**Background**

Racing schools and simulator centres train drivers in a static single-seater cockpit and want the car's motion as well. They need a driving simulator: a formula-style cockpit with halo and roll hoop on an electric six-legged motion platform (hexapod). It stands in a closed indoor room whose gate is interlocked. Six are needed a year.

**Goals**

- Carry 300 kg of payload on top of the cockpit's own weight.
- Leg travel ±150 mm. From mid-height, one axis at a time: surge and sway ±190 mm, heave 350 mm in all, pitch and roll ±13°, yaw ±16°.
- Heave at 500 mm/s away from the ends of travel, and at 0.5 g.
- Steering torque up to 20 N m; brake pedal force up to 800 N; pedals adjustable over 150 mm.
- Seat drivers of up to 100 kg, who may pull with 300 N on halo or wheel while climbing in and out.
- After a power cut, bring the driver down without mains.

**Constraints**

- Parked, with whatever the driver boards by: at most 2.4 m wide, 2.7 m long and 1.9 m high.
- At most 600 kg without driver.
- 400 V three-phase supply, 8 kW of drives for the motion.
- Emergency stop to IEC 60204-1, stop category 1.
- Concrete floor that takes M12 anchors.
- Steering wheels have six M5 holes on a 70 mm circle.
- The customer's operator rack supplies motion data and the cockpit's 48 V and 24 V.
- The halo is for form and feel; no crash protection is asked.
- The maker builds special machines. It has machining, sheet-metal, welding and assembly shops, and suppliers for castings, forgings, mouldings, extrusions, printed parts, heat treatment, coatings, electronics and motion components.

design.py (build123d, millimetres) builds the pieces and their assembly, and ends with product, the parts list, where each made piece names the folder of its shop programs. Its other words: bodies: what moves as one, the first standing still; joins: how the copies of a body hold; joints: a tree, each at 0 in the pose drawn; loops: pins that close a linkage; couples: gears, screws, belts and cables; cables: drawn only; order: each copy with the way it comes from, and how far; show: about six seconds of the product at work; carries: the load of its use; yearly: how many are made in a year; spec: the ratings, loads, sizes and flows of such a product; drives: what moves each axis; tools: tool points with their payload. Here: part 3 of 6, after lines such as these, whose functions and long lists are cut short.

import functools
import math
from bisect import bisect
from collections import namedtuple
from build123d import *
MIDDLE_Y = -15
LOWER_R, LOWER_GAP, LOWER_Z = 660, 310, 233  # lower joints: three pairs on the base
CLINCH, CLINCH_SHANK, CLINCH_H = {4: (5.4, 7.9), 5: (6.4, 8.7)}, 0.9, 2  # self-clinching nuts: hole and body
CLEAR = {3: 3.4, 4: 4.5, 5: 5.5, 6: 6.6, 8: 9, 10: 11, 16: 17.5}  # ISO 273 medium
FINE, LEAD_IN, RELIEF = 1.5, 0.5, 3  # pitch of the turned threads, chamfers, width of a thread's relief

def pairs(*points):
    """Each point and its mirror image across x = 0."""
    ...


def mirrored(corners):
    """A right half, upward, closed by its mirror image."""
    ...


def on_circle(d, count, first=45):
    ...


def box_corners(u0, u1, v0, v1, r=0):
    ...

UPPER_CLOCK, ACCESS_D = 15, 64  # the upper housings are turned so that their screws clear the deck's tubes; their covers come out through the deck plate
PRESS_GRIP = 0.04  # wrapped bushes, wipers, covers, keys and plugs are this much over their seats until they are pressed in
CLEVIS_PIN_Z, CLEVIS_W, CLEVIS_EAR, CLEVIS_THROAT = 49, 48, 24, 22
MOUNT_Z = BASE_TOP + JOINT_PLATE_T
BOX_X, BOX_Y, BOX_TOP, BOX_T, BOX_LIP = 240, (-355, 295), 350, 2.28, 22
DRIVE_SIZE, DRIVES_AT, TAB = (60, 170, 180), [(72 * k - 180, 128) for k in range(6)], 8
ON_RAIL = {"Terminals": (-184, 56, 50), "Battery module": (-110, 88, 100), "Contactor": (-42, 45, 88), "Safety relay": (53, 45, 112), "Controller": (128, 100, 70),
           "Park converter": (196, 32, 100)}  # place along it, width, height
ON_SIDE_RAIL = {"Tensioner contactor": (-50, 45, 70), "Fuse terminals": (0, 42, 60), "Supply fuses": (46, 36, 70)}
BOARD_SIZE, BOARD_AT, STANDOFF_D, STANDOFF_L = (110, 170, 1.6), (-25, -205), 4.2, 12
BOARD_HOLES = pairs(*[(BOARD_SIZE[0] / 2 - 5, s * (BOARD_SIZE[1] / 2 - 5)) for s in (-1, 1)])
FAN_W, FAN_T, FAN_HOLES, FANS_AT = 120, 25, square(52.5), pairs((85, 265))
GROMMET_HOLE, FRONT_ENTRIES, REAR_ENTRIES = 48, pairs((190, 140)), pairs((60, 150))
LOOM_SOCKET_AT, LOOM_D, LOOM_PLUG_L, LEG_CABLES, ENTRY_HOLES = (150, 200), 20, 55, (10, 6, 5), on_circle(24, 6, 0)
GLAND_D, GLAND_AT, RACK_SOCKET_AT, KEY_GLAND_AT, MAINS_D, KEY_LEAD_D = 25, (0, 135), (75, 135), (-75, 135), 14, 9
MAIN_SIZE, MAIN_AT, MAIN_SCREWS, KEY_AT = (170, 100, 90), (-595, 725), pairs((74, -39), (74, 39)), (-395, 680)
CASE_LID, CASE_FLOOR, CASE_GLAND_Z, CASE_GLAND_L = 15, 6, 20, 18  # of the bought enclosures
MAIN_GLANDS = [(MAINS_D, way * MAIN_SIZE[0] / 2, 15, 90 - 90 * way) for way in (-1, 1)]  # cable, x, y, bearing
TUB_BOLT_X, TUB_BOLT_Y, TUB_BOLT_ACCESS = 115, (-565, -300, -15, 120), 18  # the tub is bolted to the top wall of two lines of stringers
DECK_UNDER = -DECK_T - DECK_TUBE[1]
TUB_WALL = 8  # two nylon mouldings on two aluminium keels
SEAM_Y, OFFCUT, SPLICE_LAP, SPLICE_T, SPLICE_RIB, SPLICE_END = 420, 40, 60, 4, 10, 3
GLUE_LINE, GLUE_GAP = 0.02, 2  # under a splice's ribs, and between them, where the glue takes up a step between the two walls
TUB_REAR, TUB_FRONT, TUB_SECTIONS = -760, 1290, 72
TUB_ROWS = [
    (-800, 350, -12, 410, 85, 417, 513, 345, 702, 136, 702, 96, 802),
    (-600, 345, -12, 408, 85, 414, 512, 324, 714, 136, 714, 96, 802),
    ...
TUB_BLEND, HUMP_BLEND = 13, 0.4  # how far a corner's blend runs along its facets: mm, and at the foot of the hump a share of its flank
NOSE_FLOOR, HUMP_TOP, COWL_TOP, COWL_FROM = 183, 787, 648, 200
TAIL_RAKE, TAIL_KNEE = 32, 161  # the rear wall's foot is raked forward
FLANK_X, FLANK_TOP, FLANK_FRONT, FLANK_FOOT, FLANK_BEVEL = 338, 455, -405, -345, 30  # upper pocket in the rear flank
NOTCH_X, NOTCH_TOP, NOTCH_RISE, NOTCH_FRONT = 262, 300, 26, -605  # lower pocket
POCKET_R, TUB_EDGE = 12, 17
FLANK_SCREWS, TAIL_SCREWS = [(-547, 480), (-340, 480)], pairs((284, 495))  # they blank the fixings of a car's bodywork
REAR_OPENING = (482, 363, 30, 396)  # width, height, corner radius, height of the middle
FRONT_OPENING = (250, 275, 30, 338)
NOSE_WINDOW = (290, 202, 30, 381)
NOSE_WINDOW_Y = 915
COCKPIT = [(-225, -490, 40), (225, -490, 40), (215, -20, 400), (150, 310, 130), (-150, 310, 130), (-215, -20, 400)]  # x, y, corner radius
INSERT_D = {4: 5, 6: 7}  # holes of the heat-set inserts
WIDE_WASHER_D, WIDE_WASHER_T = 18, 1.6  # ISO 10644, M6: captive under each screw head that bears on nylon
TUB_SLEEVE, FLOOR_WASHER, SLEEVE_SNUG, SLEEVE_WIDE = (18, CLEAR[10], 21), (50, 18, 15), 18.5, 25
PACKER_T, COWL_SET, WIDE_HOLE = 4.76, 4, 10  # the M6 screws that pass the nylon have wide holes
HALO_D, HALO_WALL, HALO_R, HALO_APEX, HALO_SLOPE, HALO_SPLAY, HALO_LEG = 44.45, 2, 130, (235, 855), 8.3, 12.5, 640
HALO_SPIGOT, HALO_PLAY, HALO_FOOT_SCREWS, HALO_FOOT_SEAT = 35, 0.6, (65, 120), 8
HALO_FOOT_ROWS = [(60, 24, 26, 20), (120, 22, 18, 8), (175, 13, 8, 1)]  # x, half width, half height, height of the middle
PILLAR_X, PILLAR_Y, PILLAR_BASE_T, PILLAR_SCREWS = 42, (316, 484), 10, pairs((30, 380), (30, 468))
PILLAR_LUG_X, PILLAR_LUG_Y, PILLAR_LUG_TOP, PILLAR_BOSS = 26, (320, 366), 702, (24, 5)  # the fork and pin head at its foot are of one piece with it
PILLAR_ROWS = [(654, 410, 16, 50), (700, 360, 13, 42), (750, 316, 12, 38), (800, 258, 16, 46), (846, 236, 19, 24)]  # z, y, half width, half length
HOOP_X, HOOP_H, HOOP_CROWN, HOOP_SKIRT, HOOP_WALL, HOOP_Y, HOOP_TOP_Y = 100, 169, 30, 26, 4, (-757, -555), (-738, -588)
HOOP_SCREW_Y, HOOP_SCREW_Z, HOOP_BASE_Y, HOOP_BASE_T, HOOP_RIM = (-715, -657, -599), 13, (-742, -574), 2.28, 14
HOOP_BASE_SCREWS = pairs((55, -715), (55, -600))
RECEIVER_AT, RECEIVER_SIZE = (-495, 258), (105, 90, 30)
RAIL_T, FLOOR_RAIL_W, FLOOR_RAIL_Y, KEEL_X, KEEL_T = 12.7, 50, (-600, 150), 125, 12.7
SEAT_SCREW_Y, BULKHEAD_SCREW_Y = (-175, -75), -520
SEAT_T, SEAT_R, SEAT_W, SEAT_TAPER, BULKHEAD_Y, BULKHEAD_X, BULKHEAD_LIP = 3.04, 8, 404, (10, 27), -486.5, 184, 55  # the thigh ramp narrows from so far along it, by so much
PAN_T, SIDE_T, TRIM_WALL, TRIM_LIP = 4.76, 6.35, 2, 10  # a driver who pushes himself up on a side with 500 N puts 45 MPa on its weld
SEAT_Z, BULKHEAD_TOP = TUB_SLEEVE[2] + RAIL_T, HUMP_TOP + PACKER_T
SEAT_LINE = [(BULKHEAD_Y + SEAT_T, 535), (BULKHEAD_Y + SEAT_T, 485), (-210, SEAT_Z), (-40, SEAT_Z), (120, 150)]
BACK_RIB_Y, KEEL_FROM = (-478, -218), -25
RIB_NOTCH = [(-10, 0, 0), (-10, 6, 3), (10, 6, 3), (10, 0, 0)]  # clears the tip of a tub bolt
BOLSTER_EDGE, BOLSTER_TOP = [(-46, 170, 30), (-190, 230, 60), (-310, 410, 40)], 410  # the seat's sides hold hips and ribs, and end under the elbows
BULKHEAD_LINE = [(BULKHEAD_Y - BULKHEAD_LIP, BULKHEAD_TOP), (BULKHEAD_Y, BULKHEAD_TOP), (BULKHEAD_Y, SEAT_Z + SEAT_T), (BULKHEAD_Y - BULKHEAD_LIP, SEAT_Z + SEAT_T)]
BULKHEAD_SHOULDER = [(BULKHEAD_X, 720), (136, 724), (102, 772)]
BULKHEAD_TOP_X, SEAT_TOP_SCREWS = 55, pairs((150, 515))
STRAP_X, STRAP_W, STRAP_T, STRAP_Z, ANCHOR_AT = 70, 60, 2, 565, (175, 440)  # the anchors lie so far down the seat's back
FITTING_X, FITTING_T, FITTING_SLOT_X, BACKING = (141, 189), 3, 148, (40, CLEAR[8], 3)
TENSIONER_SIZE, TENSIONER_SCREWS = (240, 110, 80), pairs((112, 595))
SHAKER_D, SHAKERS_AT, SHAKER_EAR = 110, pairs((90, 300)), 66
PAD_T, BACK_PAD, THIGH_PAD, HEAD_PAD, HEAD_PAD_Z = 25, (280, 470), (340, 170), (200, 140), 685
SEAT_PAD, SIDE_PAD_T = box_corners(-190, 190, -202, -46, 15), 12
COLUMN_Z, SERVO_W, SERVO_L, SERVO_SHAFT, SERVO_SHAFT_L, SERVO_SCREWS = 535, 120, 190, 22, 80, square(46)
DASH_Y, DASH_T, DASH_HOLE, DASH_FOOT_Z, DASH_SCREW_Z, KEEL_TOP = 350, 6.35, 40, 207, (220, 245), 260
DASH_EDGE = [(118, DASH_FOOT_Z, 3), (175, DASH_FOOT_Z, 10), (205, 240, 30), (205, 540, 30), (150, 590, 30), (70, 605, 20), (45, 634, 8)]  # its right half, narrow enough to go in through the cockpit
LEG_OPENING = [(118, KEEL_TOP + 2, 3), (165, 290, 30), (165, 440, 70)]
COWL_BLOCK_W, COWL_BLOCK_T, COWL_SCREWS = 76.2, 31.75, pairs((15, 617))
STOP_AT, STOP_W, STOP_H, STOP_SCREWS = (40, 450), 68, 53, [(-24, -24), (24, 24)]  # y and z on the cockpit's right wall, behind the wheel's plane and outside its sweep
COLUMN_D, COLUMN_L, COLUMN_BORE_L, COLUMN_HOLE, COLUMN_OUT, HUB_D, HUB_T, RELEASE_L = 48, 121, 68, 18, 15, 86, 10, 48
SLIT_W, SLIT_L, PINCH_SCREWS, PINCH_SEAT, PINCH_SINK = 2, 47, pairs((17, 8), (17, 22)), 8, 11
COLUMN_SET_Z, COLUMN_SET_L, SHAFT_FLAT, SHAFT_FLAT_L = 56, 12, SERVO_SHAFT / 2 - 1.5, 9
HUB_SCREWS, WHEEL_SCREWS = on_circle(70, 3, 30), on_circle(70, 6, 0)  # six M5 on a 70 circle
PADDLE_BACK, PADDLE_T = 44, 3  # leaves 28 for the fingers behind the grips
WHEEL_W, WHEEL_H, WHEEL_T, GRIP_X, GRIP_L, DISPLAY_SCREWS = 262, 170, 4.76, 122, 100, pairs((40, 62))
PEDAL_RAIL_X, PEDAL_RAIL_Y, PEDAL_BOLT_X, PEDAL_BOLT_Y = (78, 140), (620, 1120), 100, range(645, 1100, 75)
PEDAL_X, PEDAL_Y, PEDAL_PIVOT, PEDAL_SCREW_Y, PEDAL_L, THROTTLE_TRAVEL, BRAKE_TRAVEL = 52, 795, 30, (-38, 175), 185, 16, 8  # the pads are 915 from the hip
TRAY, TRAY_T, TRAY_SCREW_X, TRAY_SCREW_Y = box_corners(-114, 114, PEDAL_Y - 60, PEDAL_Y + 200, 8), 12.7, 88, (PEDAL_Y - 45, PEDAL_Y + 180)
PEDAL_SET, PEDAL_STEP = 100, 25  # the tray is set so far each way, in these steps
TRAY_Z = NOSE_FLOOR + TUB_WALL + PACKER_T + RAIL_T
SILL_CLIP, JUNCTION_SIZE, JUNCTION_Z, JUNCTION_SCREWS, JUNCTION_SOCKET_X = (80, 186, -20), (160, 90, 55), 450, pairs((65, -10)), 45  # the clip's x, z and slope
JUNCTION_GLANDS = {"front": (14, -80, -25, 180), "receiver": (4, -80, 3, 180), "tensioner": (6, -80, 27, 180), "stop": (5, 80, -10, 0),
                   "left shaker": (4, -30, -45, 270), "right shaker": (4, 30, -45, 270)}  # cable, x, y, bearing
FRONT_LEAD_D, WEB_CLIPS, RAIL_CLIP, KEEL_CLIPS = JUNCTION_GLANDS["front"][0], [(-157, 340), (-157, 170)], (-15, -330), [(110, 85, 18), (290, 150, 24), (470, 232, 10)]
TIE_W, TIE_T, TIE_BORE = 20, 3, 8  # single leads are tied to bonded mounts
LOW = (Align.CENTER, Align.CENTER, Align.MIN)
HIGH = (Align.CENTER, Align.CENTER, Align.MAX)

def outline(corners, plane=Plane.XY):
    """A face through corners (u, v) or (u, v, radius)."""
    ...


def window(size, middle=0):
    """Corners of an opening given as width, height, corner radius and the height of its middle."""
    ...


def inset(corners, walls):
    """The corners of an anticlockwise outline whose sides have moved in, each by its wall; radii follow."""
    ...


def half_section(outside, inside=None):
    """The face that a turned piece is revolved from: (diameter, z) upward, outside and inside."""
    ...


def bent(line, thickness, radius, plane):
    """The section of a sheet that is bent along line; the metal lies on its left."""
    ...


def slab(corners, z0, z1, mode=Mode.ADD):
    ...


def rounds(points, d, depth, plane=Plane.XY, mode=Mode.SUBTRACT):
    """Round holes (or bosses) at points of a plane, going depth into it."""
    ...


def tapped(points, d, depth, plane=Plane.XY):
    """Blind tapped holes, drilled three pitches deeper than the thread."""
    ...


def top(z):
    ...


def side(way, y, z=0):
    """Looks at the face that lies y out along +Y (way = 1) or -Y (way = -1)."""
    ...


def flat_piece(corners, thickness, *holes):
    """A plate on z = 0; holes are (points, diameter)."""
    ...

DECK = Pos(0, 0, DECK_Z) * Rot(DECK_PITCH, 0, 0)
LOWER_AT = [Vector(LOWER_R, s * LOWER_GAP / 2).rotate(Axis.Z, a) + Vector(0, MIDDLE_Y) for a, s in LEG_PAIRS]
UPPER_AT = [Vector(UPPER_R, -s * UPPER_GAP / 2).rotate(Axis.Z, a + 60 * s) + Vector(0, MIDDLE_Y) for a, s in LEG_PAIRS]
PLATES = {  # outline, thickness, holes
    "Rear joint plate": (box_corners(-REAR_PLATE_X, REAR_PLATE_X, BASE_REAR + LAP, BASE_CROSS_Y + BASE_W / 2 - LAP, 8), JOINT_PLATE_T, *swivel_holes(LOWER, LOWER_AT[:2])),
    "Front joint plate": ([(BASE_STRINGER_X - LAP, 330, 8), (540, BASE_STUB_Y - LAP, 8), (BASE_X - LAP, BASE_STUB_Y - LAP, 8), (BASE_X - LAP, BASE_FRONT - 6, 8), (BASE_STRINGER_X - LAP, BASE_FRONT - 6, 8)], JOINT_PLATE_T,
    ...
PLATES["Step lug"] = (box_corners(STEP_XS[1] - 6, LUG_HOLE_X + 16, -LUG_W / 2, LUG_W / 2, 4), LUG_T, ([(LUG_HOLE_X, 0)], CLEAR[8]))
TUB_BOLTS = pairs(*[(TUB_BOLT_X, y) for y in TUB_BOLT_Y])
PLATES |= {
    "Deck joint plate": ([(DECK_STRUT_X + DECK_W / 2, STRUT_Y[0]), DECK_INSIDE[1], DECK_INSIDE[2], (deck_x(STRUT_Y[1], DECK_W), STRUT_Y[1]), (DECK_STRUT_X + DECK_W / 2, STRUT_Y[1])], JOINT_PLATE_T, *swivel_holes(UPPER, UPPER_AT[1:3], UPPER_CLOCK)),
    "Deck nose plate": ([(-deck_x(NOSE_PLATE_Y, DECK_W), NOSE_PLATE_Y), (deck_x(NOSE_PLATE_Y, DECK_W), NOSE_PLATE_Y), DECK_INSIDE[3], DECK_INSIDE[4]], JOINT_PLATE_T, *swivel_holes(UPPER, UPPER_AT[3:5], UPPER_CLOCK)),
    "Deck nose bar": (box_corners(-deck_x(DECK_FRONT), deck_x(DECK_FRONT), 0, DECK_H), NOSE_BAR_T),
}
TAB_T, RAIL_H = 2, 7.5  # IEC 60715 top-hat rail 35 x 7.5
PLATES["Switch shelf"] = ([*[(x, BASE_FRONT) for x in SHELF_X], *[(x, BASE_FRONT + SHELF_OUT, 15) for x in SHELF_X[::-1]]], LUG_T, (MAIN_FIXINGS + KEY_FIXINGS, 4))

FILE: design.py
def make_rail_unit(name):
    """A unit that grips the top-hat rail, on the rail's origin."""
    _, w, h = (ON_RAIL | ON_SIDE_RAIL)[name]
    end = [(-42, 3), (-16.9, 3), (-16.9, RAIL_H - 1), (-17.5, RAIL_H - 1), (-17.5, RAIL_H), (17.5, RAIL_H), (17.5, RAIL_H - 1), (16.9, RAIL_H - 1), (16.9, 3), (42, 3),
           (42, 0.7 * h), (23, 0.7 * h), (23, h), (-23, h), (-23, 0.7 * h), (-42, 0.7 * h)]
    with BuildPart() as unit:
        extrude(outline(end, Plane.YZ), amount=w / 2, both=True)
        rounds([(w * ((k + 0.5) / 3 - 0.5), y) for k in range(3) for y in (-33, 33)], 5, 6, top(0.7 * h))  # terminal screws
    return unit.part


def make_fan():
    with BuildPart() as fan:
        add(flat_piece(box_corners(-FAN_W / 2, FAN_W / 2, -FAN_W / 2, FAN_W / 2, 6), FAN_T, (FAN_HOLES, CLEAR[4]), ([(0, 0)], FAN_W - 6)))
        rounds([(0, 0)], 42, FAN_T - 2, top(FAN_T), Mode.ADD)
        with Locations((0, 0, FAN_T)):
            Box(FAN_W - 2, 5, 3, align=HIGH)
            Box(5, FAN_W - 2, 3, align=HIGH)
        with Locations(*[Rot(0, 0, 360 * k / 7) * Pos(37, 0, FAN_T / 2) * Rot(32, 0, 0) for k in range(7)]):
            Box(34, 24, 1.5)
    return fan.part


def make_grommet(wall, *holes):
    """For a panel that lies on z = 0; holes are (points, diameter)."""
    with BuildPart() as grommet:
        revolve(half_section([(GROMMET_HOLE + 2, -3), (GROMMET_HOLE + 4, 0), (GROMMET_HOLE, 0), (GROMMET_HOLE, wall), (GROMMET_HOLE + 8, wall), (GROMMET_HOLE + 6, wall + 3)]), Axis.Z)
        for points, d in holes:
            rounds(points, d, wall + 6, top(wall + 3))
    return grommet.part


def make_cable_entry():
    return make_grommet(BOX_T, *[(ENTRY_HOLES[2 * n:2 * n + 2], d) for n, d in enumerate(LEG_CABLES)])


def make_panel_socket():
    with BuildPart() as socket:
        revolve(half_section([(20, -24), (20, -10), (GLAND_D, -10), (GLAND_D, 0), (32, 0), (32, 3), (26, 3), (26, 18)]), Axis.Z)
        rounds([(0, 0)], 21, 13, top(18))
        slab(box_corners(-1.5, 1.5, 9, 11), 5, 18)  # keys the plug
    return socket.part


def make_loom_plug():
    """In its socket's frame."""
    with BuildPart() as plug:
        revolve(half_section([(20, 5), (21 + PRESS_GRIP, 6), (21 + PRESS_GRIP, 18), (34, 18), (34, 40), (LOOM_D + 6, LOOM_PLUG_L)]), Axis.Z)
        slab(box_corners(-1.6, 1.6, 8.9, 12), 5, 18, Mode.SUBTRACT)
    return plug.part


def make_gland(cable_d):
    with BuildPart() as gland:
        revolve(half_section([(GLAND_D, -10), (GLAND_D, 8), (30, 8), (30, 24), (22, 31)]), Axis.Z)
        slab(on_circle(33, 6, 0), 0, 5)
        rounds([(0, 0)], cable_d + 1, 41, top(31))
    return gland.part


def make_gland_nut():
    return flat_piece(on_circle(34.6, 6, 0), 3.5, ([(0, 0)], GLAND_D))


def gland_mouth(x, y, bearing):
    way = Vector(1, 0, 0).rotate(Axis.Z, bearing)
    return Plane((x, y, CASE_GLAND_Z), (0, 0, 1), way).offset(CASE_GLAND_L)


def enclosure(size, glands):
    """A bought box on z = 0, with its lid and a gland for each cable."""
    w, h, deep = size
    body = box_corners(-w / 2, w / 2, -h / 2, h / 2, 6)
    slab(body, 0, deep - CASE_LID - 1)
    slab(inset(body, 1), 0, deep)
    slab(body, deep - CASE_LID, deep)
    for d, *at in glands:
        rounds([(0, 0)], d + 9, CASE_GLAND_L, gland_mouth(*at), Mode.ADD)


def make_main_switch():
    deep = MAIN_SIZE[2]
    with BuildPart() as switch:
        enclosure(MAIN_SIZE, MAIN_GLANDS)
        rounds(MAIN_SCREWS, 8, deep - CASE_FLOOR, top(deep))
        rounds(MAIN_SCREWS, CLEAR[4], CASE_FLOOR, top(CASE_FLOOR))
    return switch.part


def make_switch_handle():
    with BuildPart() as handle:
        revolve(half_section([(60, 0), (60, 8), (54, 12)]), Axis.Z)
        slab(box_corners(-30, 30, -7, 7, 5), 0, 34)
        rounds(pairs((15, 0)), 8, 14, side(1, 7, 22))  # for padlocks
    return handle.part


def make_lowering_key():
    with BuildPart() as key:
        revolve(half_section([(29, 0), (29, 10), (22, 14)]), Axis.Z)
        extrude(outline(mirrored([(4, 14), (4, 20), (11, 22, 2), (11, 42, 8)]), Plane.XZ), amount=1.2, both=True)
    return key.part


def make_interface_board():
    w, length, t = BOARD_SIZE
    return flat_piece(box_corners(-w / 2, w / 2, -length / 2, length / 2), t, (BOARD_HOLES, 3.2))


# ================================================================ tub
def tub_row(y):
    """The section's six corners at y, on curves through TUB_ROWS that never overshoot them."""
    k = min(max(bisect([r[0] for r in TUB_ROWS], y) - 1, 0), len(TUB_ROWS) - 2)
    rate = lambda i, j: (TUB_ROWS[i + 1][j] - TUB_ROWS[i][j]) / (TUB_ROWS[i + 1][0] - TUB_ROWS[i][0])
    h = TUB_ROWS[k + 1][0] - TUB_ROWS[k][0]
    t, values = (y - TUB_ROWS[k][0]) / h, []
    for j in range(1, 13):
        p, q = [2 * a * b / (a + b) if a * b > 0 else 0 for a, b in ((rate(max(i - 1, 0), j), rate(min(i, len(TUB_ROWS) - 2), j)) for i in (k, k + 1))]
        values.append((1 + 2 * t) * (1 - t) ** 2 * TUB_ROWS[k][j] + t * (1 - t) ** 2 * h * p + t * t * (3 - 2 * t) * TUB_ROWS[k + 1][j] + t * t * (t - 1) * h * q)
    corners = [Vector(x, 0, z) for x, z in zip(values[::2], values[1::2])]
    return [Vector(-10, 0, corners[0].Z), *corners, Vector(-10, 0, corners[-1].Z)]


def tub_section(y, wall):
    """The right half of the outline across the tub at y: flat facets with blended corners, moved in by wall square to the skin."""
    here, ahead = tub_row(y), tub_row(y + 1)
    ways = [(b - a).normalized() for a, b in zip(here, here[1:])]
    inward = [Vector(-u.Z, 0, u.X) for u in ways]
    moved = lambda p, slope, n: p + n * wall * math.hypot(1, slope.dot(n)) + Vector(0, y, 0)
    slopes = [b - a for a, b in zip(here, ahead)]
    points = [moved(here[0], slopes[0], inward[0])]
    edges = []
    for k in range(1, 7):
        run = HUMP_BLEND * (here[6] - here[5]).length if k == 5 else TUB_BLEND
        u, v = ways[k - 1], ways[k]
        middle = (inward[k - 1] + inward[k]).normalized()
        start, end = moved(here[k] - u * run, slopes[k], inward[k - 1]), moved(here[k] + v * run, slopes[k], inward[k])
        crown = moved(here[k] + (v - u) * run / 4, slopes[k], middle)
        edges += [Edge.make_line(points[-1], start), Edge.make_bezier(start, crown * 2 - (start + end) / 2, end)]
        points.append(end)
    ridge = moved(here[-1], slopes[-1], inward[-1])
    return Wire([*edges, Edge.make_line(points[-1], ridge), Edge.make_line(ridge, points[0])])


def flank_pocket(wall):
    """The two stepped pockets of the rear flank, which open to the side, the rear and below."""
    far, low, back, r = 500, -80, TUB_REAR - 60, POCKET_R + wall
    with BuildPart() as upper:
        flank = [(back, low), (FLANK_FOOT + 10, low), (FLANK_FRONT, FLANK_TOP), (back, FLANK_TOP)]
        extrude(outline(inset(flank, -wall), Plane.YZ.offset(FLANK_X - wall)), amount=far - FLANK_X)
        chamfer(upper.edges().filter_by(Axis.Y).group_by(Axis.Z)[-1].sort_by(Axis.X)[0], FLANK_BEVEL + wall * (2 - math.sqrt(2)))
        fillet([e for e in upper.edges() if e.center().X < far - 20 and e.center().Y > back + 1 and e.center().Z > low + 1], r)
    with BuildPart() as lower:
        rise = NOTCH_RISE * (far - NOTCH_X) / (FLANK_X - NOTCH_X)
        end = [(NOTCH_X, low), (far, low), (far, NOTCH_TOP + rise), (NOTCH_X, NOTCH_TOP)]
        with BuildPart(mode=Mode.PRIVATE) as block:
            extrude(outline(inset(end, -wall), Plane.XZ.offset(-NOTCH_FRONT - wall)), amount=NOTCH_FRONT - back)
            fillet([e for e in block.edges() if e.center().X < far - 20 and e.center().Y > back + wall + 1 and e.center().Z > low + 1], r)
        add(block.part)
    return upper.part, lower.part


@functools.cache
def tub_half(wall):
    """The right half of the tub as a solid body: its outside for wall = 0, else the room inside."""
    first, last = TUB_REAR - 20, TUB_FRONT + 20
    profile = [(TUB_REAR + TAIL_RAKE, 0), (TUB_FRONT, 0), (TUB_FRONT, COWL_TOP), (COWL_FROM, COWL_TOP), (COWL_FROM - 200, HUMP_TOP), (TUB_REAR, HUMP_TOP), (TUB_REAR, TAIL_KNEE)]
    with BuildPart() as half:
        add(Solid.make_loft([tub_section(first + (last - first) * k / (TUB_SECTIONS - 1), wall) for k in range(TUB_SECTIONS)]))
        extrude(outline(inset(profile, wall), Plane.YZ.offset(-5)), amount=500, mode=Mode.INTERSECT)
        for pocket in flank_pocket(wall):
            add(pocket, mode=Mode.SUBTRACT)
    return half.part


def sharp_edges(half):
    """The edges of a half body, off its middle plane, where two faces meet at an angle."""
    faces = {}
    for face in half.faces():
        for edge in face.edges():
            faces.setdefault(edge, []).append(face)
    return [e for e, (a, b) in faces.items() if (e @ 0.5).X > 0.01 and a.normal_at(e @ 0.5).get_angle(b.normal_at(e @ 0.5)) > 18]


@functools.cache
def tub_part(wall, way):
    """The right half of the nose (way = 1) or of the cell (way = -1), with its offcut: outside or room."""
    with BuildPart() as part:
        add(tub_half(wall))
        slab(box_corners(-50, 600, *sorted((SEAM_Y + way * (wall - OFFCUT), way * 1500))), -50, 900, Mode.INTERSECT)
        fillet(sharp_edges(part.part), TUB_EDGE - wall)
        split(bisect_by=Plane.YZ)
    return part.part


@functools.cache
def tub_shell(way):
    """Nose or cell, closed, as it leaves the mould."""
    with BuildPart() as shell:
        add(tub_part(0, way))
        add(tub_part(TUB_WALL, way), mode=Mode.SUBTRACT)
        mirror(about=Plane.YZ)
    return shell.part


def across(y):
    """The plane across the tub at y, seen from behind."""
    return Plane.XZ.offset(-y)


def flank_plane(way, y, z):
    """On the outside of the right (1) or left (-1) flank, between chine and shoulder."""
    def skin(y, z):
        chine, shoulder = tub_row(y)[2:4]
        return Vector(way * (chine.X + (shoulder.X - chine.X) * (z - chine.Z) / (shoulder.Z - chine.Z)), y, z)
    along, up = (skin(y + 1, z) - skin(y - 1, z)) * way, skin(y, z + 1) - skin(y, z)
    return Plane(skin(y, z), along, along.cross(up))


def halo_end(way):
    """Where the halo's right (1) or left (-1) leg ends, and the way it points."""
    plane, splay = Plane((Pos(0, *HALO_APEX) * Rot(HALO_SLOPE, 0, 0))), math.radians(HALO_SPLAY)
    start = Vector(way * HALO_R * math.cos(splay), HALO_R * (math.sin(splay) - 1))
    end = plane.from_local_coords(start + Vector(way * math.sin(splay), -math.cos(splay)) * HALO_LEG)
    return end, (end - plane.from_local_coords(start)).normalized()


def halo_foot_plane(way):
    """On the flat behind the cockpit, under the end of the halo's leg."""
    (y0, z0), (y1, z1) = [(r[0], r[8]) for r in TUB_ROWS[:2]]
    up, (end, along) = Vector(0, z0 - z1, y1 - y0).normalized(), halo_end(way)
    return Plane(end - up * (end - Vector(0, y0, z0)).dot(up), along - up * along.dot(up), up)


LEFT_FLANK = Plane((-FLANK_X, *RECEIVER_AT), (0, -1, 0), (-1, 0, 0))
RECEIVER_SCREWS, RECEIVER_LEAD = pairs((RECEIVER_SIZE[0] / 2 + TAB, 0)), (0, 15 - RECEIVER_SIZE[1] / 2)
BLANKED = [flank_plane(way, *p).location for way in (-1, 1) for p in FLANK_SCREWS] + [across(TUB_REAR).location * Pos(*p) for p in TAIL_SCREWS]
INSIDE_FLANK = lambda way, y, z: flank_plane(way, y, z).offset(-TUB_WALL).location * Rot(180, 0, 0)
STOP_FACE, SILL_FACE = INSIDE_FLANK(1, *STOP_AT), across(TUB_REAR).location * Pos(*SILL_CLIP[:2]) * Rot(0, 0, SILL_CLIP[2])
INSERTS = {
    6: [*[halo_foot_plane(way).location * Pos(x, 0) for way in (-1, 1) for x in HALO_FOOT_SCREWS],
        *[Pos(x, y, HUMP_TOP) for x, y in HOOP_BASE_SCREWS + pairs((BULKHEAD_TOP_X, BULKHEAD_SCREW_Y))],
        *[LEFT_FLANK.location * Pos(*p) for p in RECEIVER_SCREWS], *BLANKED, SILL_FACE],
    4: [STOP_FACE * Pos(*p, -TUB_WALL) * Rot(180, 0, 0) for p in STOP_SCREWS],
}
PEDAL_BOLTS = pairs(*[(PEDAL_BOLT_X, y) for y in PEDAL_BOLT_Y])
NOSE_CABLE_HOLE, CABLE_HOLE_D = (-95, 580), 12
DRILLING = {  # in cell and nose: places, diameter, underside
    -1: [(TUB_BOLTS[:-2], SLEEVE_WIDE, 0), (TUB_BOLTS[-2:], SLEEVE_SNUG, 0), (PILLAR_SCREWS[:2], WIDE_HOLE, COWL_TOP - TUB_WALL)],
    1: [(PEDAL_BOLTS, WIDE_HOLE, NOSE_FLOOR), ([NOSE_CABLE_HOLE], CABLE_HOLE_D, NOSE_FLOOR), (PILLAR_SCREWS[2:], WIDE_HOLE, COWL_TOP - TUB_WALL)],
}


def opened_moulding(way, opening, end):
    """Sawn off at the seam, opened in its end wall and drilled; it takes up the room's moisture first."""
    add(tub_shell(way))
    slab(box_corners(-600, 600, *sorted((SEAM_Y, SEAM_Y - way * 2 * OFFCUT))), -50, 900, Mode.SUBTRACT)
    extrude(outline(window(opening), across(end)), amount=TUB_WALL + 2, both=True, mode=Mode.SUBTRACT)
    for points, d, z in DRILLING[way]:
        rounds(points, d, TUB_WALL + 4, top(z + TUB_WALL + 2))


def make_tub_cell():
    with BuildPart() as cell:
        opened_moulding(-1, REAR_OPENING, TUB_REAR)
        slab(COCKPIT, 500, 900, Mode.SUBTRACT)
        for d, places in INSERTS.items():
            with Locations(*[p * Pos(0, 0, 1) for p in places]):
                Cylinder(INSERT_D[d] / 2, TUB_WALL + 3, align=HIGH, mode=Mode.SUBTRACT)
        rounds([RECEIVER_LEAD], CABLE_HOLE_D, TUB_WALL, LEFT_FLANK)
    return cell.part


def make_tub_nose():
    with BuildPart() as nose:
        opened_moulding(1, FRONT_OPENING, TUB_FRONT)
        extrude(outline(window(NOSE_WINDOW, NOSE_WINDOW_Y), Plane.YZ), amount=300, both=True, mode=Mode.SUBTRACT)
    return nose.part

def make_splice(way):
    """Sprung into the right (1) or left (-1) half of the seam, from the middle of the floor to the cowl block. It stands on a rib along each edge."""
    rear, front = SEAM_Y - SPLICE_LAP, SEAM_Y + SPLICE_LAP
    with BuildPart() as splice:
        for stretches, gap in (([(rear, front)], GLUE_GAP), ([(rear, rear + SPLICE_RIB), (front - SPLICE_RIB, front)], GLUE_LINE)):
            with BuildPart():
                for ends in stretches:
                    slab(box_corners(SPLICE_END, 300, *ends), 0, COWL_TOP)
                add(tub_half(TUB_WALL + gap), mode=Mode.INTERSECT)
        add(tub_half(TUB_WALL + GLUE_GAP + SPLICE_T), mode=Mode.SUBTRACT)
        slab(box_corners(0, COWL_BLOCK_W / 2 + 2 * SPLICE_END, rear - 1, front + 1), COWL_BLOCK_Z, COWL_TOP, Mode.SUBTRACT)
        if way < 0:
            mirror(about=Plane.YZ, mode=Mode.REPLACE)
    return splice.part


def make_halo():
    """In its own plane, the apex at the origin."""
    splay = math.radians(HALO_SPLAY)
    x, y = HALO_R * math.cos(splay), HALO_R * (math.sin(splay) - 1)
    end = (x + HALO_LEG * math.sin(splay), y - HALO_LEG * math.cos(splay))
    with BuildPart() as halo:
        with BuildLine() as path:
            Line(end, (x, y))
            ThreePointArc((x, y), (0, 0), (-x, y))
            Line((-x, y), (-end[0], end[1]))
        with BuildSketch(Plane((*end, 0), z_dir=(-math.sin(splay), math.cos(splay), 0))):
            Circle(HALO_D / 2)
            Circle(HALO_D / 2 - HALO_WALL, mode=Mode.SUBTRACT)
        sweep(path=path.wire())
    return halo.part


def make_halo_foot():
    pad, (end, along) = halo_foot_plane(1), halo_end(1)
    mouth = pad.to_local_coords(end)
    face = Plane(mouth, (0, 1, 0), pad.to_local_coords(end + along) - mouth)
    with BuildPart() as foot:
        with BuildSketch(face):
            Circle(HALO_D / 2)
        for x, a, b, z in HALO_FOOT_ROWS:
            with BuildSketch(Plane((x, 0, z), (0, 1, 0), (1, 0, 0))):
                Ellipse(a, b)
        loft()
        slab(box_corners(-20, 200, -40, 40), -30, 0, Mode.SUBTRACT)
        rounds([(0, 0)], HALO_D - 2 * HALO_WALL - HALO_PLAY, HALO_SPIGOT, face, Mode.ADD)
        screws = [(x, 0) for x in HALO_FOOT_SCREWS]
        rounds(screws, WIDE_WASHER_D + 1, 60, top(HALO_FOOT_SEAT + 60))
        rounds(screws, CLEAR[6], HALO_FOOT_SEAT, top(HALO_FOOT_SEAT))
    return foot.part


def make_halo_pillar():
    with BuildPart() as pillar:
        for z, y, a, b in PILLAR_ROWS:
            with BuildSketch(Plane((0, y, z))):
                Ellipse(a, b)
        loft()
        slab(box_corners(-PILLAR_X, PILLAR_X, *PILLAR_Y, 14), COWL_TOP, COWL_TOP + PILLAR_BASE_T)
        rear, front = PILLAR_LUG_Y
        extrude(outline([(rear, COWL_TOP), (front, COWL_TOP), (front, PILLAR_LUG_TOP, 16), (rear, PILLAR_LUG_TOP, 16)], Plane.YZ), amount=PILLAR_LUG_X, both=True)
        out = PILLAR_LUG_X + PILLAR_BOSS[1]
        rounds([((rear + front) / 2, PILLAR_LUG_TOP - 22)], PILLAR_BOSS[0], 2 * out, Plane.YZ.offset(out), Mode.ADD)
        with Locations(Pos(0, *HALO_APEX) * Rot(HALO_SLOPE, 0, 0) * Pos(0, -HALO_R)):
            Torus(HALO_R, HALO_D / 2 + 0.1, mode=Mode.SUBTRACT)  # saddle, with room for the glue
        rounds(PILLAR_SCREWS, CLEAR[6], PILLAR_BASE_T, top(COWL_TOP + PILLAR_BASE_T))
    return pillar.part


def make_roll_hoop():
    """On z = 0, open below and, inside a rim, behind."""
    end = [(-HOOP_X, -20, 0), (HOOP_X, -20, 0), (HOOP_X, HOOP_SKIRT, 20), (HOOP_CROWN, HOOP_H, 36), (-HOOP_CROWN, HOOP_H, 36), (-HOOP_X, HOOP_SKIRT, 20)]
    flank = [(HOOP_Y[0], -20, 0), (HOOP_Y[1], -20, 0), (HOOP_Y[1], HOOP_SKIRT, 0), (HOOP_TOP_Y[1], HOOP_H + 1, 24), (HOOP_TOP_Y[0], HOOP_H + 1, 12), (HOOP_Y[0], HOOP_SKIRT, 0)]
    with BuildPart() as hoop:
        for wall, mode in ((0, Mode.ADD), (HOOP_WALL, Mode.SUBTRACT)):
            with BuildPart(mode=mode):
                extrude(outline(inset(end, wall), across(HOOP_Y[1] + 1)), amount=HOOP_Y[1] - HOOP_Y[0] + 2)
                extrude(outline(inset(flank, wall), Plane.YZ), amount=HOOP_X + 1, both=True, mode=Mode.INTERSECT)
        extrude(outline(inset(end, HOOP_RIM), across(HOOP_TOP_Y[0] + 2 * HOOP_WALL)), amount=HOOP_X, mode=Mode.SUBTRACT)
        slab(box_corners(-2 * HOOP_X, 2 * HOOP_X, 2 * HOOP_Y[0], 0), -30, 0, Mode.SUBTRACT)
        rounds([(y, HOOP_SCREW_Z) for y in HOOP_SCREW_Y], CLEAR[4], 2 * HOOP_X, Plane.YZ.offset(HOOP_X))
    return hoop.part


HOOP_BASE_X = HOOP_X - HOOP_WALL
HOOP_BASE_LINE = [(-HOOP_BASE_X, HOOP_SKIRT - 6), (-HOOP_BASE_X, 0), (HOOP_BASE_X, 0), (HOOP_BASE_X, HOOP_SKIRT - 6)]


def make_hoop_base():
    with BuildPart() as base:
        extrude(bent(HOOP_BASE_LINE, HOOP_BASE_T, HOOP_BASE_T, across(HOOP_BASE_Y[1])), amount=HOOP_BASE_Y[1] - HOOP_BASE_Y[0])
        rounds(HOOP_BASE_SCREWS, CLEAR[6], HOOP_BASE_T, top(HOOP_BASE_T))
        rounds([(y, HOOP_SCREW_Z) for y in HOOP_SCREW_Y], CLINCH[4][0], 2 * HOOP_X, Plane.YZ.offset(HOOP_X))
    return base.part


def make_receiver():
    w, h, deep = RECEIVER_SIZE
    with BuildPart() as receiver:
        slab(box_corners(-w / 2, w / 2, -h / 2, h / 2, 8), 0, deep)
        slab(box_corners(-w / 2 - 2 * TAB, w / 2 + 2 * TAB, -10, 10, 4), 0, 3)
        rounds(RECEIVER_SCREWS, CLEAR[6], 3, top(3))
        rounds(pairs((35, -deep / 2)), 4, 90, side(1, h / 2 + 90), Mode.ADD)  # aerials
    return receiver.part


# ================================================================ cockpit
SEAT_SCREWS = pairs(*[(TUB_BOLT_X, y) for y in SEAT_SCREW_Y])
TRAY_SCREWS = pairs(*[(TRAY_SCREW_X, y) for y in TRAY_SCREW_Y])
TRAY_SETTINGS = range(TRAY_SCREW_Y[0] - PEDAL_SET, TRAY_SCREW_Y[1] + PEDAL_SET + 1, PEDAL_STEP)
PEDAL_SCREWS = pairs(*[(PEDAL_X, PEDAL_Y + y) for y in PEDAL_SCREW_Y])
SHAKER_SCREWS = [(x, z + s * SHAKER_EAR) for x, z in SHAKERS_AT for s in (-1, 1)]
STRAP_SLOTS = [box_corners(x - STRAP_W / 2 - 4, x + STRAP_W / 2 + 4, STRAP_Z - 6, STRAP_Z + 6, 4) for x in (-STRAP_X, STRAP_X)]
JUNCTION_FIXINGS = [(x, JUNCTION_Z + z) for x, z in JUNCTION_SCREWS]
ANCHOR_POINTS = pairs((ANCHOR_AT[0], -ANCHOR_AT[1]))
PLATES |= {
    "Floor rail": (box_corners(-FLOOR_RAIL_W / 2, FLOOR_RAIL_W / 2, *FLOOR_RAIL_Y, 5), RAIL_T, ([(0, y) for y in TUB_BOLT_Y], 10), ([(0, y) for y in (*SEAT_SCREW_Y, BULKHEAD_SCREW_Y)], 6), ([RAIL_CLIP], 5)),
    "Pedal rail": (box_corners(*PEDAL_RAIL_X, *PEDAL_RAIL_Y, 5), RAIL_T, ([(PEDAL_BOLT_X, y) for y in PEDAL_BOLT_Y] + [(TRAY_SCREW_X, y) for y in TRAY_SETTINGS], 6)),
    "Pedal rail packer": (box_corners(PEDAL_RAIL_X[0], KEEL_X + KEEL_T, *PEDAL_RAIL_Y, 5), PACKER_T, ([(PEDAL_BOLT_X, y) for y in PEDAL_BOLT_Y], WIDE_HOLE)),
    "Bulkhead packer": (box_corners(-BULKHEAD_TOP_X - 20, BULKHEAD_TOP_X + 20, -20, 20, 5), PACKER_T, (pairs((BULKHEAD_TOP_X, 0)), WIDE_HOLE)),
    "Pedal tray": (TRAY, TRAY_T, (TRAY_SCREWS, CLEAR[6]), (PEDAL_SCREWS, 6)),
    "Back pad": (box_corners(-BACK_PAD[0] / 2, BACK_PAD[0] / 2, -BACK_PAD[1] - 20, -20, 30), PAD_T),
    "Seat pad": (SEAT_PAD, PAD_T, (SEAT_SCREWS, 18)),
    "Thigh pad": (box_corners(-THIGH_PAD[0] / 2, THIGH_PAD[0] / 2, -THIGH_PAD[1] - 25, -25, 30), PAD_T),
    "Head pad": (box_corners(-HEAD_PAD[0] / 2, HEAD_PAD[0] / 2, -HEAD_PAD[1] / 2, HEAD_PAD[1] / 2, 40), PAD_T),
}


def seat_face(leg):
    """The driver's side of one flat of the seat pan: origin at its upper or rear end, -y along it."""
    a, b = (Vector(0, *p) for p in SEAT_LINE[leg:leg + 2])
    u = (b - a).normalized()
    up = Vector(0, -u.Z, u.Y)
    return Plane(a + up * PAN_T, (-1, 0, 0), up)


def seat_z(leg, y):
    """The height of the pan's underside at y, on one of its flats."""
    (y0, z0), (y1, z1) = SEAT_LINE[leg:leg + 2]
    return z0 + (z1 - z0) * (y - y0) / (y1 - y0)


SEAT_CORNER, SEAT_RAMP = SEAT_LINE[2], math.dist(*SEAT_LINE[3:])
BOLSTER_REAR = SEAT_CORNER[0] + (BOLSTER_TOP - SEAT_Z) * (SEAT_LINE[1][0] - SEAT_CORNER[0]) / (SEAT_LINE[1][1] - SEAT_Z)
BOLSTER = [(*SEAT_CORNER, SEAT_R + PAN_T), (BOLSTER_EDGE[0][0], SEAT_Z, 0), *BOLSTER_EDGE, (BOLSTER_REAR, BOLSTER_TOP, 0)]
PLATES |= {
    "Back rib": ([(BACK_RIB_Y[0], SEAT_Z), *[(TUB_BOLT_Y[1] + y, SEAT_Z + z, r) for y, z, r in RIB_NOTCH], (BACK_RIB_Y[1], SEAT_Z), *[(y, seat_z(1, y)) for y in BACK_RIB_Y[::-1]]], SEAT_T),
    "Seat side": (BOLSTER, SIDE_T),
    "Side pad": ([(y, z, max(r, 10)) for y, z, r in inset(BOLSTER, [PAN_T + PAD_T + 3, *[TRIM_LIP] * 4, PAN_T + PAD_T + 3])], SIDE_PAD_T),
}
DASH_FRONT, COWL_BLOCK_Z = DASH_Y + DASH_T / 2, COWL_TOP - TUB_WALL - COWL_BLOCK_T
DASH_SCREWS = pairs(*[(KEEL_X + KEEL_T / 2, z) for z in DASH_SCREW_Z])
KEEL_THREAD = 14
# along the floor rail, up the tub's floor, along the pedal rail; back over the dash's seat and down under the thigh ramp
KEEL = [(KEEL_FROM, SEAT_Z), (200, SEAT_Z, 40), (430, 180, 100), (560, TRAY_Z, 100), (PEDAL_RAIL_Y[1], TRAY_Z), (PEDAL_RAIL_Y[1], TRAY_Z + 20, 5), (760, KEEL_TOP, 100), (DASH_FRONT, KEEL_TOP),
        (DASH_FRONT, DASH_FOOT_Z - 2), SEAT_LINE[4], (KEEL_FROM, seat_z(3, KEEL_FROM))]


def make_keel():
    with BuildPart() as keel:
        slab(KEEL, 0, KEEL_T)
        tapped([(z, KEEL_T / 2) for z in DASH_SCREW_Z], 6, KEEL_THREAD, Plane((DASH_FRONT, 0, KEEL_T), (0, 1, 0), (-1, 0, 0)))
        rounds([c[:2] for c in KEEL_CLIPS], 5, KEEL_T, top(KEEL_T))
    return keel.part


def make_dash_bulkhead():
    """A horseshoe that stands on the keels and is steadied under the cowl."""
    with BuildPart() as dash:
        slab(mirrored(DASH_EDGE) + mirrored(LEG_OPENING)[::-1], 0, DASH_T)
        for points, d in (([(x, COLUMN_Z + z) for x, z in SERVO_SCREWS], CLEAR[8]), ([(0, COLUMN_Z)], DASH_HOLE), (DASH_SCREWS, CLEAR[6])):
            rounds(points, d, DASH_T, top(DASH_T))
        with BuildSketch():
            with Locations(*COWL_SCREWS):
                SlotCenterToCenter(2 * COWL_SET, CLEAR[6], rotation=90)
        extrude(amount=DASH_T, mode=Mode.SUBTRACT)
    return dash.part


def make_cowl_block():
    """Under the cowl: it takes the screws of the halo's pillar and of the dash."""
    with BuildPart() as block:
        slab(box_corners(-COWL_BLOCK_W / 2, COWL_BLOCK_W / 2, DASH_FRONT, PILLAR_Y[1]), 0, COWL_BLOCK_T)
        tapped(PILLAR_SCREWS, 6, KEEL_THREAD, top(COWL_BLOCK_T))
        tapped([(x, z - COWL_BLOCK_Z) for x, z in COWL_SCREWS], 6, KEEL_THREAD, across(DASH_FRONT))
    return block.part


def ramp_offcut(way):
    """The corner that the thigh ramp loses, along and across it."""
    return [(SEAT_TAPER[0], way * SEAT_W / 2), (SEAT_RAMP, way * SEAT_W / 2), (SEAT_RAMP, way * (SEAT_W / 2 - SEAT_TAPER[1]))]


def make_seat_pan():
    with BuildPart() as pan:
        extrude(bent(SEAT_LINE, PAN_T, SEAT_R, Plane.YZ), amount=SEAT_W / 2, both=True)
        ramp = seat_face(3).offset(-PAN_T)
        for way in (-1, 1):
            extrude(outline([(x, -along) for along, x in ramp_offcut(way)], ramp), amount=PAN_T, mode=Mode.SUBTRACT)
        rounds(SEAT_SCREWS, CLEAR[6], PAN_T, top(SEAT_Z + PAN_T))
        rounds(SEAT_TOP_SCREWS, CLEAR[6], PAN_T, across(SEAT_LINE[0][0]))
        rounds(ANCHOR_POINTS, CLEAR[8], PAN_T, seat_face(1))
    return pan.part


def make_edge_trim():
    """A rubber channel along the free edges of a seat side."""
    short = PAN_T + 8
    with BuildPart() as trim:
        slab(inset(BOLSTER, [short, *[-TRIM_WALL] * 4, short]), -TRIM_WALL, SIDE_T + TRIM_WALL)
        slab(BOLSTER, 0, SIDE_T, Mode.SUBTRACT)
        slab(inset(BOLSTER, [0, *[TRIM_LIP] * 4, 0]), -TRIM_WALL, SIDE_T + TRIM_WALL, Mode.SUBTRACT)
    return trim.part


def bulkhead_edge():
    """Its right edge seen from behind, upward."""
    return [(BULKHEAD_X, 0), *BULKHEAD_SHOULDER, (BULKHEAD_SHOULDER[-1][0], HUMP_TOP + 20)]


def make_seat_bulkhead():
    web = across(BULKHEAD_Y)
    with BuildPart() as bulkhead:
        extrude(bent(BULKHEAD_LINE, SEAT_T, SEAT_T, Plane.YZ), amount=BULKHEAD_X + 1, both=True)
        extrude(outline(mirrored(bulkhead_edge()), web), amount=100, both=True, mode=Mode.INTERSECT)
        for points, d in ((SEAT_TOP_SCREWS + TENSIONER_SCREWS + SHAKER_SCREWS + JUNCTION_FIXINGS, CLEAR[6]), (WEB_CLIPS, CLINCH[5][0])):
            rounds(points, d, SEAT_T, web)
        for corners in STRAP_SLOTS:
            extrude(outline(corners, web), amount=-SEAT_T, mode=Mode.SUBTRACT)
        rounds(pairs((BULKHEAD_TOP_X, BULKHEAD_SCREW_Y)), WIDE_HOLE, SEAT_T, top(BULKHEAD_TOP + SEAT_T))
        rounds(pairs((TUB_BOLT_X, BULKHEAD_SCREW_Y)), CLEAR[6], SEAT_T, top(SEAT_Z + SEAT_T))
    return bulkhead.part


def make_tensioner():
    """On the bulkhead's rear face, level with the straps."""
    w, h, deep = TENSIONER_SIZE
    with BuildPart() as unit:
        slab(box_corners(-w / 2, w / 2, -h / 2 + 20, h / 2 + 20, 8), 0, deep)
        rounds([(-w / 4, 20), (w / 4, 20)], 70, 45, top(deep + 45), Mode.ADD)  # its two motors
        rounds([(x, z - STRAP_Z) for x, z in TENSIONER_SCREWS], 6, 14, top(14))
    return unit.part


def make_junction_box():
    w, h, deep = JUNCTION_SIZE
    with BuildPart() as box:
        enclosure(JUNCTION_SIZE, JUNCTION_GLANDS.values())
        rounds(pairs(*[(w / 2 - 9, s * (h / 2 - 9)) for s in (-1, 1)]), 7, 1.5, top(deep + 1.5), Mode.ADD)  # lid screws
        rounds(JUNCTION_SCREWS, 6, 12, top(12))
        rounds([(JUNCTION_SOCKET_X, 0)], GLAND_D, 26, top(deep))
    return box.part


def make_shaker():
    with BuildPart() as shaker:
        revolve(half_section([(SHAKER_D, 0), (SHAKER_D, 42), (SHAKER_D - 20, 52)]), Axis.Z)
        slab(box_corners(-14, 14, -SHAKER_EAR - 12, SHAKER_EAR + 12, 10), 0, 12)
        rounds([(0, -SHAKER_EAR), (0, SHAKER_EAR)], 6, 12, top(12))
    return shaker.part


def make_tie_mount():
    """The lead runs along x."""
    middle = [(0, TIE_T + TIE_BORE / 2 + 0.1)]
    with BuildPart() as mount:
        slab(box_corners(-TIE_W / 2, TIE_W / 2, -TIE_W / 2, TIE_W / 2, 2), 0, TIE_T)
        rounds(middle, TIE_BORE + 2.4, 4, Plane.YZ.offset(2), Mode.ADD)
        rounds(middle, TIE_BORE, 4, Plane.YZ.offset(2))
    return mount.part


def make_harness():
    """Shoulder straps, buckle and lap straps, lying on the back pad."""
    # the shoulder straps run on into the tensioner and are wound on its drums
    back, half = seat_face(1), STRAP_T / 2
    on_pad = lambda down: tuple(back.from_local_coords((0, -down, PAD_T)))[1:]
    shoulder = [(BULKHEAD_Y, STRAP_Z), (BULKHEAD_Y + 25, STRAP_Z), on_pad(20), on_pad(ANCHOR_AT[1])]
    lap = mirrored([(half - FITTING_SLOT_X, 0), (half - FITTING_SLOT_X, PAD_T)])
    with BuildPart() as harness:
        for middle in (-STRAP_X, STRAP_X):
            extrude(bent(shoulder, STRAP_T, 0, Plane.YZ.offset(middle)), amount=STRAP_W / 2, both=True)
        extrude(bent(lap, STRAP_T, 0, Plane(back.from_local_coords((0, -ANCHOR_AT[1], 0)), back.x_dir, -back.y_dir)), amount=STRAP_W / 2, both=True)
        rounds([(0, -ANCHOR_AT[1])], 70, 18, back.offset(PAD_T + 19), Mode.ADD)
    return harness.part


def make_harness_fitting():
    """The steel end of a lap strap, which is sewn round the bar beside its slot."""
    (near, far), half = FITTING_X, STRAP_W / 2
    with BuildPart() as fitting:
        slab([(near, -half - 6, 4), (FITTING_SLOT_X + 10, -half - 6, 6), (far, -12, 8), (far, 12, 8), (FITTING_SLOT_X + 10, half + 6, 6), (near, half + 6, 4)], 0, FITTING_T)
        slab(box_corners(FITTING_SLOT_X - STRAP_T / 2, FITTING_SLOT_X + STRAP_T, -half - 1, half + 1), 0, FITTING_T, Mode.SUBTRACT)
        rounds([(ANCHOR_AT[0], 0)], CLEAR[8], FITTING_T, top(FITTING_T))
    return fitting.part


# steering: z points along the column at the driver
def make_steering_servo():
    half = SERVO_W / 2
    with BuildPart() as servo:
        slab(box_corners(-half, half, -half, half, 10), -SERVO_L + 30, 0)
        rounds([(0, 0)], SERVO_W - 30, 30, top(30 - SERVO_L), Mode.ADD)
        rounds(SERVO_SCREWS, 8, 18)
        rounds([(0, 0)], SERVO_SHAFT + 0.1, 20)
        rounds([(0, 0)], 60, 100.4, top(-19.8))
    return servo.part


def make_steering_shaft():
    with BuildPart() as shaft:
        revolve(half_section([(59, -120), (59, -20), (SERVO_SHAFT - 0.02, -20), (SERVO_SHAFT - 0.02, SERVO_SHAFT_L)]), Axis.Z)
        flat = COLUMN_OUT + COLUMN_SET_Z
        slab(box_corners(-20, 20, SHAFT_FLAT, 20), flat - SHAFT_FLAT_L / 2, flat + SHAFT_FLAT_L / 2, Mode.SUBTRACT)
    return shaft.part


COLUMN_OUTSIDE = [(COLUMN_D - 1, 0), (COLUMN_D, LEAD_IN), (COLUMN_D, COLUMN_L - HUB_T), (HUB_D, COLUMN_L - HUB_T), (HUB_D, COLUMN_L - LEAD_IN), (HUB_D - 1, COLUMN_L)]
COLUMN_INSIDE = [(SERVO_SHAFT + 1, 0), (SERVO_SHAFT, LEAD_IN), (SERVO_SHAFT, COLUMN_BORE_L), (COLUMN_HOLE, COLUMN_BORE_L), (COLUMN_HOLE, COLUMN_L)]


def make_steering_column():
    with BuildPart() as column:
        revolve(half_section(COLUMN_OUTSIDE, COLUMN_INSIDE), Axis.Z)
        rounds(HUB_SCREWS, CLEAR[5], HUB_T, top(COLUMN_L))
        rounds([(0, 0)], 8, COLUMN_D / 2, side(1, COLUMN_D / 2, COLUMN_SET_Z))
        pinch = [(x, -z) for x, z in PINCH_SCREWS]
        for d, depth in ((PINCH_SINK, COLUMN_D / 2 - PINCH_SEAT), (CLEAR[6], COLUMN_D / 2), (6, COLUMN_D)):
            rounds(pinch, d, depth, side(1, COLUMN_D / 2))
        Box(COLUMN_D, SLIT_W, SLIT_L, align=LOW, mode=Mode.SUBTRACT)
    return column.part


def make_quick_release():
    with BuildPart() as hub:
        revolve(half_section([(HUB_D - 4, 0), (HUB_D - 4, 12), (56, 14), (56, 20), (72, 22), (72, 32), (56, 34), (HUB_D - 4, RELEASE_L - 12), (HUB_D - 4, RELEASE_L)], [(16, 0), (16, RELEASE_L)]), Axis.Z)
        rounds(HUB_SCREWS, 5, 10, top(10))
        rounds(WHEEL_SCREWS, 5, 10, top(RELEASE_L))
    return hub.part


def make_wheel_plate():
    x, low, high = WHEEL_W / 2, 10 - WHEEL_H / 2, 10 + WHEEL_H / 2
    with BuildPart() as plate:
        slab([(-x + 40, low, 20), (x - 40, low, 20), (x, low + 20, 6), (x, high - 25, 6), (x - 30, high, 20), (-x + 30, high, 20), (-x, high - 25, 6), (-x, low + 20, 6)], 0, WHEEL_T)
        for way in (-1, 1):  # hand holes
            slab(box_corners(*sorted((way * 66, way * (2 * GRIP_X - x))), -GRIP_L / 2 + 4, GRIP_L / 2 + 12, 3), 0, WHEEL_T, Mode.SUBTRACT)
        for points, d in ((WHEEL_SCREWS, CLEAR[5]), (DISPLAY_SCREWS, CLEAR[4]), ([(0, 0)], 16)):
            rounds(points, d, WHEEL_T, top(WHEEL_T))
    return plate.part


def make_wheel_grip():
    """Slotted from the inside, to slip over the wheel's side bar."""
    bar = WHEEL_W / 2 - GRIP_X
    with BuildPart() as grip:
        for y, a, b in ((-GRIP_L / 2, 14, 14), (-GRIP_L / 4, 16, 18), (GRIP_L / 4, 16, 18), (GRIP_L / 2, 14, 15)):
            with BuildSketch(across(y)):
                Ellipse(a, b)
        loft()
        slab(box_corners(-30, bar, -GRIP_L, GRIP_L), -WHEEL_T / 2 - 0.25, WHEEL_T / 2 + 0.25, Mode.SUBTRACT)
    return grip.part


def make_wheel_display():
    with BuildPart() as display:
        slab(box_corners(-62, 62, 42, 92, 6), 0, 16)
        slab(box_corners(-36, 36, 48, 86, 2), 15, 16, Mode.SUBTRACT)
        rounds(pairs((50, 55), (50, 79)), 12, 3, top(19), Mode.ADD)
        rounds(DISPLAY_SCREWS, 4, 10, top(10))
    return display.part


def make_shift_paddles():
    with BuildPart() as paddles:
        slab(box_corners(-60, 60, 50, 74, 4), -6, 0)
        for way in (-1, 1):
            slab(box_corners(*sorted((way * 48, way * 60)), 50, 74), -PADDLE_BACK, -6)
            slab([(way * x, y) for x, y in ((48, 50), (88, 40), (92, -25), (112, -25), (116, 60), (48, 74))], -PADDLE_BACK - PADDLE_T, -PADDLE_BACK)
        rounds(DISPLAY_SCREWS, CLEAR[4], 6)
    return paddles.part


# pedals: z = 0 on the tray, the pivot over the origin
PEDAL_BASE_T = 5


def make_pedal_frame(travel):
    stop = round(13 / math.cos(math.radians(travel)) + (98 - 4 - PEDAL_PIVOT + 8) * math.tan(math.radians(travel)), 1)
    with BuildPart() as frame:
        slab(box_corners(-24, 24, PEDAL_SCREW_Y[0] - 12, PEDAL_SCREW_Y[1] + 12, 5), 0, PEDAL_BASE_T)
        for x in (-12, 8):
            extrude(outline([(-22, 1), (150, 1), (150, 112, 8), (120, 112, 8), (60, 50, 20), (-22, 50, 12)], Plane.YZ.offset(x)), amount=4)
        rounds([(0, PEDAL_PIVOT)], 10, 24, Plane.YZ.offset(12), Mode.ADD)
        rounds([(0, 98)], 30, 95, across(55), Mode.ADD)  # can of the spring or elastomer stack, and its sensor
        rounds([(0, 98)], 8, 55 - stop, across(stop), Mode.ADD)
        rounds([(0, y) for y in PEDAL_SCREW_Y], CLEAR[6], PEDAL_BASE_T, top(PEDAL_BASE_T))
    return frame.part


def make_pedal_lever():
    with BuildPart() as lever:
        extrude(outline([(-13, PEDAL_PIVOT - 14, 10), (13, PEDAL_PIVOT - 14, 10), (13, 100), (-2, PEDAL_PIVOT + PEDAL_L - 10), (-16, PEDAL_PIVOT + PEDAL_L - 10), (-13, 100)], Plane.YZ), amount=7.9, both=True)
        extrude(outline(box_corners(-32, 32, PEDAL_PIVOT + PEDAL_L - 95, PEDAL_PIVOT + PEDAL_L, 10), across(-13)), amount=7)
        rounds([(0, PEDAL_PIVOT)], 10.06, 24, Plane.YZ.offset(12))
    return lever.part


def make_stop_station():
    with BuildPart() as station:
        enclosure((STOP_W, STOP_W, STOP_H), [])
        rounds(STOP_SCREWS, 8, STOP_H - CASE_FLOOR, top(STOP_H))
        rounds(STOP_SCREWS, CLEAR[4], CASE_FLOOR, top(CASE_FLOOR))
    return station.part


def make_stop_button():
    with BuildPart() as button:
        revolve(half_section([(28, 0), (28, 16), (40, 18), (40, 26), (30, 31)]), Axis.Z)
    return button.part


# ================================================================ where every copy stands
def frame(origin, y_dir, z_dir):
    return Plane(origin, y_dir.cross(z_dir), z_dir).location


def outward(at):
    """The quarter turns that point a housing's grease nipple away from the middle."""
    return 90 * round(math.degrees(math.atan2(at.Y, at.X)) / 90)


def leg_frames(lower, upper):
    """The frames of one leg's links, for the deck as it stands."""
    up, deck_up = Vector(0, 0, 1), Plane(DECK).z_dir
    ceiling = DECK * Pos(upper.X, upper.Y, DECK_UNDER) * Rot(0, 0, outward(upper) + math.copysign(UPPER_CLOCK, upper.X)) * Rot(180, 0, 0)
    low, high = lower + up * LOWER_Z, (ceiling * Pos(0, 0, CLEVIS_PIN_Z)).position
    along = (high - low).normalized()
    trunnion, pin = along.cross(up).normalized(), along.cross(deck_up).normalized()
    head = pin * math.copysign(1, pin.dot(upper))  # the pin's head looks outward
    barrel = frame(low, trunnion, along)
    return {"length": (high - low).length, "inward": math.copysign(1, trunnion.dot(Vector(0, MIDDLE_Y) - low)),
            "base": Pos(lower.X, lower.Y, MOUNT_Z) * Rot(0, 0, outward(lower)), "yoke": frame(lower + up * MOUNT_Z, trunnion, up), "barrel": barrel, "screw": barrel, "rotor": barrel,
            "rod": frame(high, trunnion, along), "eye": frame(high, pin, along), "clevis": frame(ceiling.position, head, -deck_up), "deck": ceiling}


LEGS = [leg_frames(*ends) for ends in zip(LOWER_AT, UPPER_AT)]
SIX = range(1, 7)
AT, BODY = {}, {}  # for each piece: where its copies stand, and on which body
FLIP, HALF_TURN, HERE = Rot(180, 0, 0), Rot(0, 0, 180), Location()


def located(place):
    return place.location if isinstance(place, Plane) else place


def fix(name, body, places, origin=HERE):
    places = [origin * located(p) for p in (places if isinstance(places, list) else [places])]
    AT.setdefault(name, []).extend(places)
    BODY.setdefault(name, []).extend([body] * len(places))


def on_base(name, places=HERE):
    fix(name, "base", places)


def on_deck(name, places=HERE, body="deck"):
    fix(name, body, places, DECK)
